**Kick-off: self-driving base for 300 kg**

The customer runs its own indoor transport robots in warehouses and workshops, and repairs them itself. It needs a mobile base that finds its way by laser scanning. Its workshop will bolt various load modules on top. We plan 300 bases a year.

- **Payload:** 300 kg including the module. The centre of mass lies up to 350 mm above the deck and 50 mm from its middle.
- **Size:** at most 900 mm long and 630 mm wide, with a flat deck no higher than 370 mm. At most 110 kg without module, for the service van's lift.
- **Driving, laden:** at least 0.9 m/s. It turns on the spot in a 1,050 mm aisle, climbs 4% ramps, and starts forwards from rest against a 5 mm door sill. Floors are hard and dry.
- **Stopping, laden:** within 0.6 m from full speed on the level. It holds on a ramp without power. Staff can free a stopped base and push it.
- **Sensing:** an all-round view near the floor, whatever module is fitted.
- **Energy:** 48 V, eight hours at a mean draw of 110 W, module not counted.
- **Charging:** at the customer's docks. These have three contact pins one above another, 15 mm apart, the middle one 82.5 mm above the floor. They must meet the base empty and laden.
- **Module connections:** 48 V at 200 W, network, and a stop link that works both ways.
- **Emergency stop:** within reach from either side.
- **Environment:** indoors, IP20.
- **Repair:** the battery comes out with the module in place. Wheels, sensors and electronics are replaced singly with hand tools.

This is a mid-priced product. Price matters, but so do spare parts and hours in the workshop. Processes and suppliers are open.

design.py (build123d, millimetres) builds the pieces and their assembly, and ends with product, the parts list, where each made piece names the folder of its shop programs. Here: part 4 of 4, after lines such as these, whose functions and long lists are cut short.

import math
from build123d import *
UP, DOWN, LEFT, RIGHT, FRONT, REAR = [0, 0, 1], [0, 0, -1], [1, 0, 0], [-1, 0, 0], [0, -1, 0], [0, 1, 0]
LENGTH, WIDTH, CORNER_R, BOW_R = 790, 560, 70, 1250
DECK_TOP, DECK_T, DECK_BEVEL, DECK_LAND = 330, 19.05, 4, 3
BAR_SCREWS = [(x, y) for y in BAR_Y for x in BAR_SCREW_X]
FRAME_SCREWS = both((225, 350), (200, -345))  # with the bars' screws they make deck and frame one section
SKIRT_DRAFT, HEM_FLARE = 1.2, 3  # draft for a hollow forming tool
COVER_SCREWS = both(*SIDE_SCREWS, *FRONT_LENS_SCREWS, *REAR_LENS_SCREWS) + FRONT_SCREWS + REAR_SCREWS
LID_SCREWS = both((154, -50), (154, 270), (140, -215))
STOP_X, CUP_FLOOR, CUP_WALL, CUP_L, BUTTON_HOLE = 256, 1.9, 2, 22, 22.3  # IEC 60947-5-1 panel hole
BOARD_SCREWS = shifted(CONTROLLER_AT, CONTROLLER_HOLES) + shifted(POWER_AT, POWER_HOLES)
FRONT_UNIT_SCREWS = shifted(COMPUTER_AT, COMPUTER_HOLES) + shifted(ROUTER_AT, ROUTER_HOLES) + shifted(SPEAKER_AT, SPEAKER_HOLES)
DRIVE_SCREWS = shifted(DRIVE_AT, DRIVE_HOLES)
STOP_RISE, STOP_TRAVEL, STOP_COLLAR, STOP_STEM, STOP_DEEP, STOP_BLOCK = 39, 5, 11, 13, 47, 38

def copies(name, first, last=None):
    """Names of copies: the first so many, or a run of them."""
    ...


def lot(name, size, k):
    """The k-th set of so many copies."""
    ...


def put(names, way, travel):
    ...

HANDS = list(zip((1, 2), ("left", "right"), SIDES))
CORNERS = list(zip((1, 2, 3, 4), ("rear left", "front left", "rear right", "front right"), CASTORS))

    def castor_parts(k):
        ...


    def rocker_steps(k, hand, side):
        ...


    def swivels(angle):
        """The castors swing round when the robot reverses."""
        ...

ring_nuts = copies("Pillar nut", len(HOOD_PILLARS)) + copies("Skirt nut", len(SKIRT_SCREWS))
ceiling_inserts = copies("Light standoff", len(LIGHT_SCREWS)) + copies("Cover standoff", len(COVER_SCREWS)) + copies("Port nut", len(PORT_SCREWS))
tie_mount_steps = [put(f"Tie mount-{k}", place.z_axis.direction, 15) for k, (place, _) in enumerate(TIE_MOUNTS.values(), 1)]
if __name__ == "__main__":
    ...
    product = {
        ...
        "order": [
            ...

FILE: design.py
            put([copy for piece in ("Stop plate", "Gusset", "Stop lug", "Shaft lug", "Castor web") for copy in copies(piece, 2)], UP, 260),
            {"group": "ring", "steps": [{"put": ["Top ring-1"]}, put(ring_nuts, DOWN, 10)]},
            put("@ring", UP, 100), put(copies("Post cap", 4), UP, 20),
            # In one jig the shafts' seats are now reamed in line and the four caps drilled and tapped; then the frame is coated, with these masked
            put(copies("Grommet", 2), UP, 20), put(copies("Wall edge trim", 2), RIGHT, 20), put("Wall edge trim-3", LEFT, 20),
            put(lot("Rocker buffer", 2, 1), UP, 20), put(lot("Battery pad", 2, 1), REAR, 30),
            put("Brake resistor-1", LEFT, 100), put(copies("Resistor screw", 2), LEFT, 100),
            *[put(castor_parts(k), DOWN, 130) for k, _, _ in CORNERS], put(copies("Castor bolt, thread lock", 16), DOWN, 130),
            *[step for hand in HANDS for step in rocker_steps(*hand)],
            put("Battery-1", REAR, 680),
            put("Servo drive-1", REAR, 170), put(["Computer-1", "Router-1", "Speaker-1"], FRONT, 260),
            put(copies("Unit screw", len(DRIVE_SCREWS + FRONT_UNIT_SCREWS)), UP, 190),
            {"group": "camera", "steps": [{"put": ["Camera bracket-1"]}, put(["Depth camera-1", *copies("Camera lens", 3)], FRONT, 20),
                                          put(copies("Camera screw", 2), REAR, 40)]},
            put("@camera", FRONT, 60), put(copies("Bracket screw", 2), DOWN, 130),
            put(copies("Levelling spring", 6), UP, 80), put("Lidar seat-1", FRONT, 90), put("Lidar seat-2", REAR, 90), put(copies("Levelling screw", 6), UP, 90),
            put(copies("Lidar", 2), UP, 130), put(copies("Lidar screw", 8), UP, 130),
            {"group": "dock", "steps": [
                {"put": ["Dock block-1"]},
                *[step for k in (1, 2, 3) for step in (
                    {"group": f"strip {k}", "steps": [{"put": [f"Charging strip-{k}"]}, put(lot("Strip screw", 2, k), REAR, 30),
                                                      put(lot("Contact nut", 2, k), FRONT, 30)]}, put(f"@strip {k}", REAR, 30))],
                put(copies("Strip nut", 6), FRONT, 20)]},
            *tie_mount_steps[1:-3],

            {"group": "service panel", "steps": [
                {"put": ["Service panel-1"]}, put(["Main switch-1", "Reset button-1", "Power socket-1", *copies("Fuse holder", 2)], REAR, 50),
                put([*copies("Panel nut", 2), "Brake release switch-1"], FRONT, 50), put("Panel nut-3", REAR, 20)]},
            put("@service panel", REAR, 60), put(copies("Panel screw", 4), UP, 190),
            *[put(f"Stop cup-{k}", (side, 0, 0), 60) for k, _, side in HANDS],
            put(copies("Tray pillar", 4), UP, 190),
            {"group": "electronics", "steps": [
                {"put": ["Electronics tray-1"]}, put(copies("Board standoff", len(BOARD_SCREWS)) + copies("Tray nut", 4), DOWN, 15),
                put(["Controller board-1", "Power board-1", "Inertial unit-1", "DIN rail-1"], UP, 30),
                put(copies("Board screw", len(BOARD_SCREWS)) + copies("Tray unit screw", 4), UP, 40),
                put(["Safety relay-1", "Precharge resistor-1", "Contactor-1"], UP, 30), put(["Converter-1", "Contactor-2"], UP, 70),
                put(copies("Rail end stop", 4), UP, 70)]},
            put("@electronics", UP, 140), *tie_mount_steps[-3:], put(copies("Tray screw", 4), UP, 140),  # the last three mounts stick to tray and converter
            # The harnesses are now laid and the battery plugged. The door lies behind the open bay while its lugs go under their nuts
            {"group": "door", "steps": [{"put": ["Battery door-1"]}, put(lot("Battery pad", 2, 2), FRONT, 20), tie_mount_steps[0], put("@dock", REAR, 40),
                                        put(copies("Dock block screw, thread lock", 2), REAR, 30), put(copies("Terminal nut", 3), FRONT, 20)]},
            put("@door", REAR, 60), put(copies("Door screw", 4), REAR, 30),
            {"group": "skirt", "steps": [{"put": ["Skirt-1"]}, put("Camera window-1", FRONT, 20), put(copies("Skirt block", 4), DOWN, 30),
                                         put(copies("Skirt insert", 4), DOWN, 30)]},
            put("@skirt", UP, 270), put(copies("Skirt washer", 10), UP, 90), put(copies("Skirt screw", 10), UP, 90), put(copies("Hem screw", 4), DOWN, 50),
            # The skirt cannot pass the stop buttons' heads, so they follow it; nuts and contacts come through the long walls, clear of the tray's edge
            *[step for k, _, side in HANDS for step in (
                put([f"Emergency stop button body-{k}", f"Emergency stop button head-{k}"], (side, 0, 0), 70),
                put(f"Emergency stop button nut-{k}", (-side, 0, 0), 90),
                {"put": [f"Emergency stop button contacts-{k}"], "path": [[-45 * side, 0, 0], [0, 3, 0], [-40 * side, 0, 0]]})],
            put(copies("Hood pillar", 6), UP, 100),
            {"group": "hood", "steps": [
                {"put": ["Ceiling-1"]}, put("Slot wall-1", DOWN, 20), put("Slot wall-2", DOWN, 70), put(ceiling_inserts, DOWN, 75),  # the hood is now coated
                {"group": "port", "steps": [
                    {"put": ["Port plate-1"]}, put("Port edge trim-1", UP, 20), put(["Power socket-2", "Network socket-1"], UP, 40),
                    put(["Stop loop socket-1", "Bridging plug-1"], UP, 40), {"put": lot("Panel nut", 3, 2), "path": [[0, 0, -22], [0, 60, 0]]}]},
                put(copies("Light board", 4), UP, 20), put("@port", UP, 20), put(copies("Light screw", 8) + copies("Port screw", 2), UP, 20)]},
            put("@hood", UP, 100), put(copies("Hood screw", 6), UP, 50),
            put(copies("Front lens", 2) + copies("Rear lens", 2), UP, 30), put([*copies("Side strip", 2), "Front strip-1", "Rear strip-1"], UP, 30),
            {"group": "cover", "steps": [{"put": ["Cover-1"]}, put(["Cover foam-1", *copies("Lid nut", len(LID_SCREWS))], DOWN, 10)]},
            put("@cover", UP, 50), put(copies("Cover screw", len(COVER_SCREWS)), UP, 40),
            put(copies("Head pin", 8), UP, 30), put(copies("Head shim", 4), UP, 20), put(copies("Post head", 4), UP, 20), put(copies("Head screw", 8), UP, 40),
            put("Service lid-1", UP, 40), put(copies("Lid screw", len(LID_SCREWS)), UP, 40),
            {"group": "deck", "steps": [{"put": ["Deck-1"]}, put("Deck frame-1", DOWN, 20), put(copies("Deck bar", 3), DOWN, 20),
                                        put(copies("Bar screw", len(BAR_SCREWS)) + copies("Frame screw", len(FRAME_SCREWS)), DOWN, 35)]},
            put("@deck", UP, 30), put([*copies("Deck bolt", 8), "Blanking plug-1"], UP, 50),
        ],
        "show": [
            {"light": True, "seconds": 0.3},
            {"move": {"roll": 700}, "seconds": 2},
            {"move": {"roll": 600, **swivels(180)}, "seconds": 0.8},
            {"move": {"roll": -100}, "seconds": 1.9},
            {"move": {"roll": 0, **swivels(0)}, "seconds": 0.8},
            {"move": {"left stop": STOP_TRAVEL, "right stop": STOP_TRAVEL}, "seconds": 0.3},
        ],
        "spec": {"size": [2 * (STOP_X + STOP_RISE), LENGTH + 2 * HEM_FLARE, DECK_TOP], "grams": 80000,
                 "volts": 48, "watts": 110, "ip": 20, "run_hours": 8},  # watts: the mean over a shift, without the module
    }
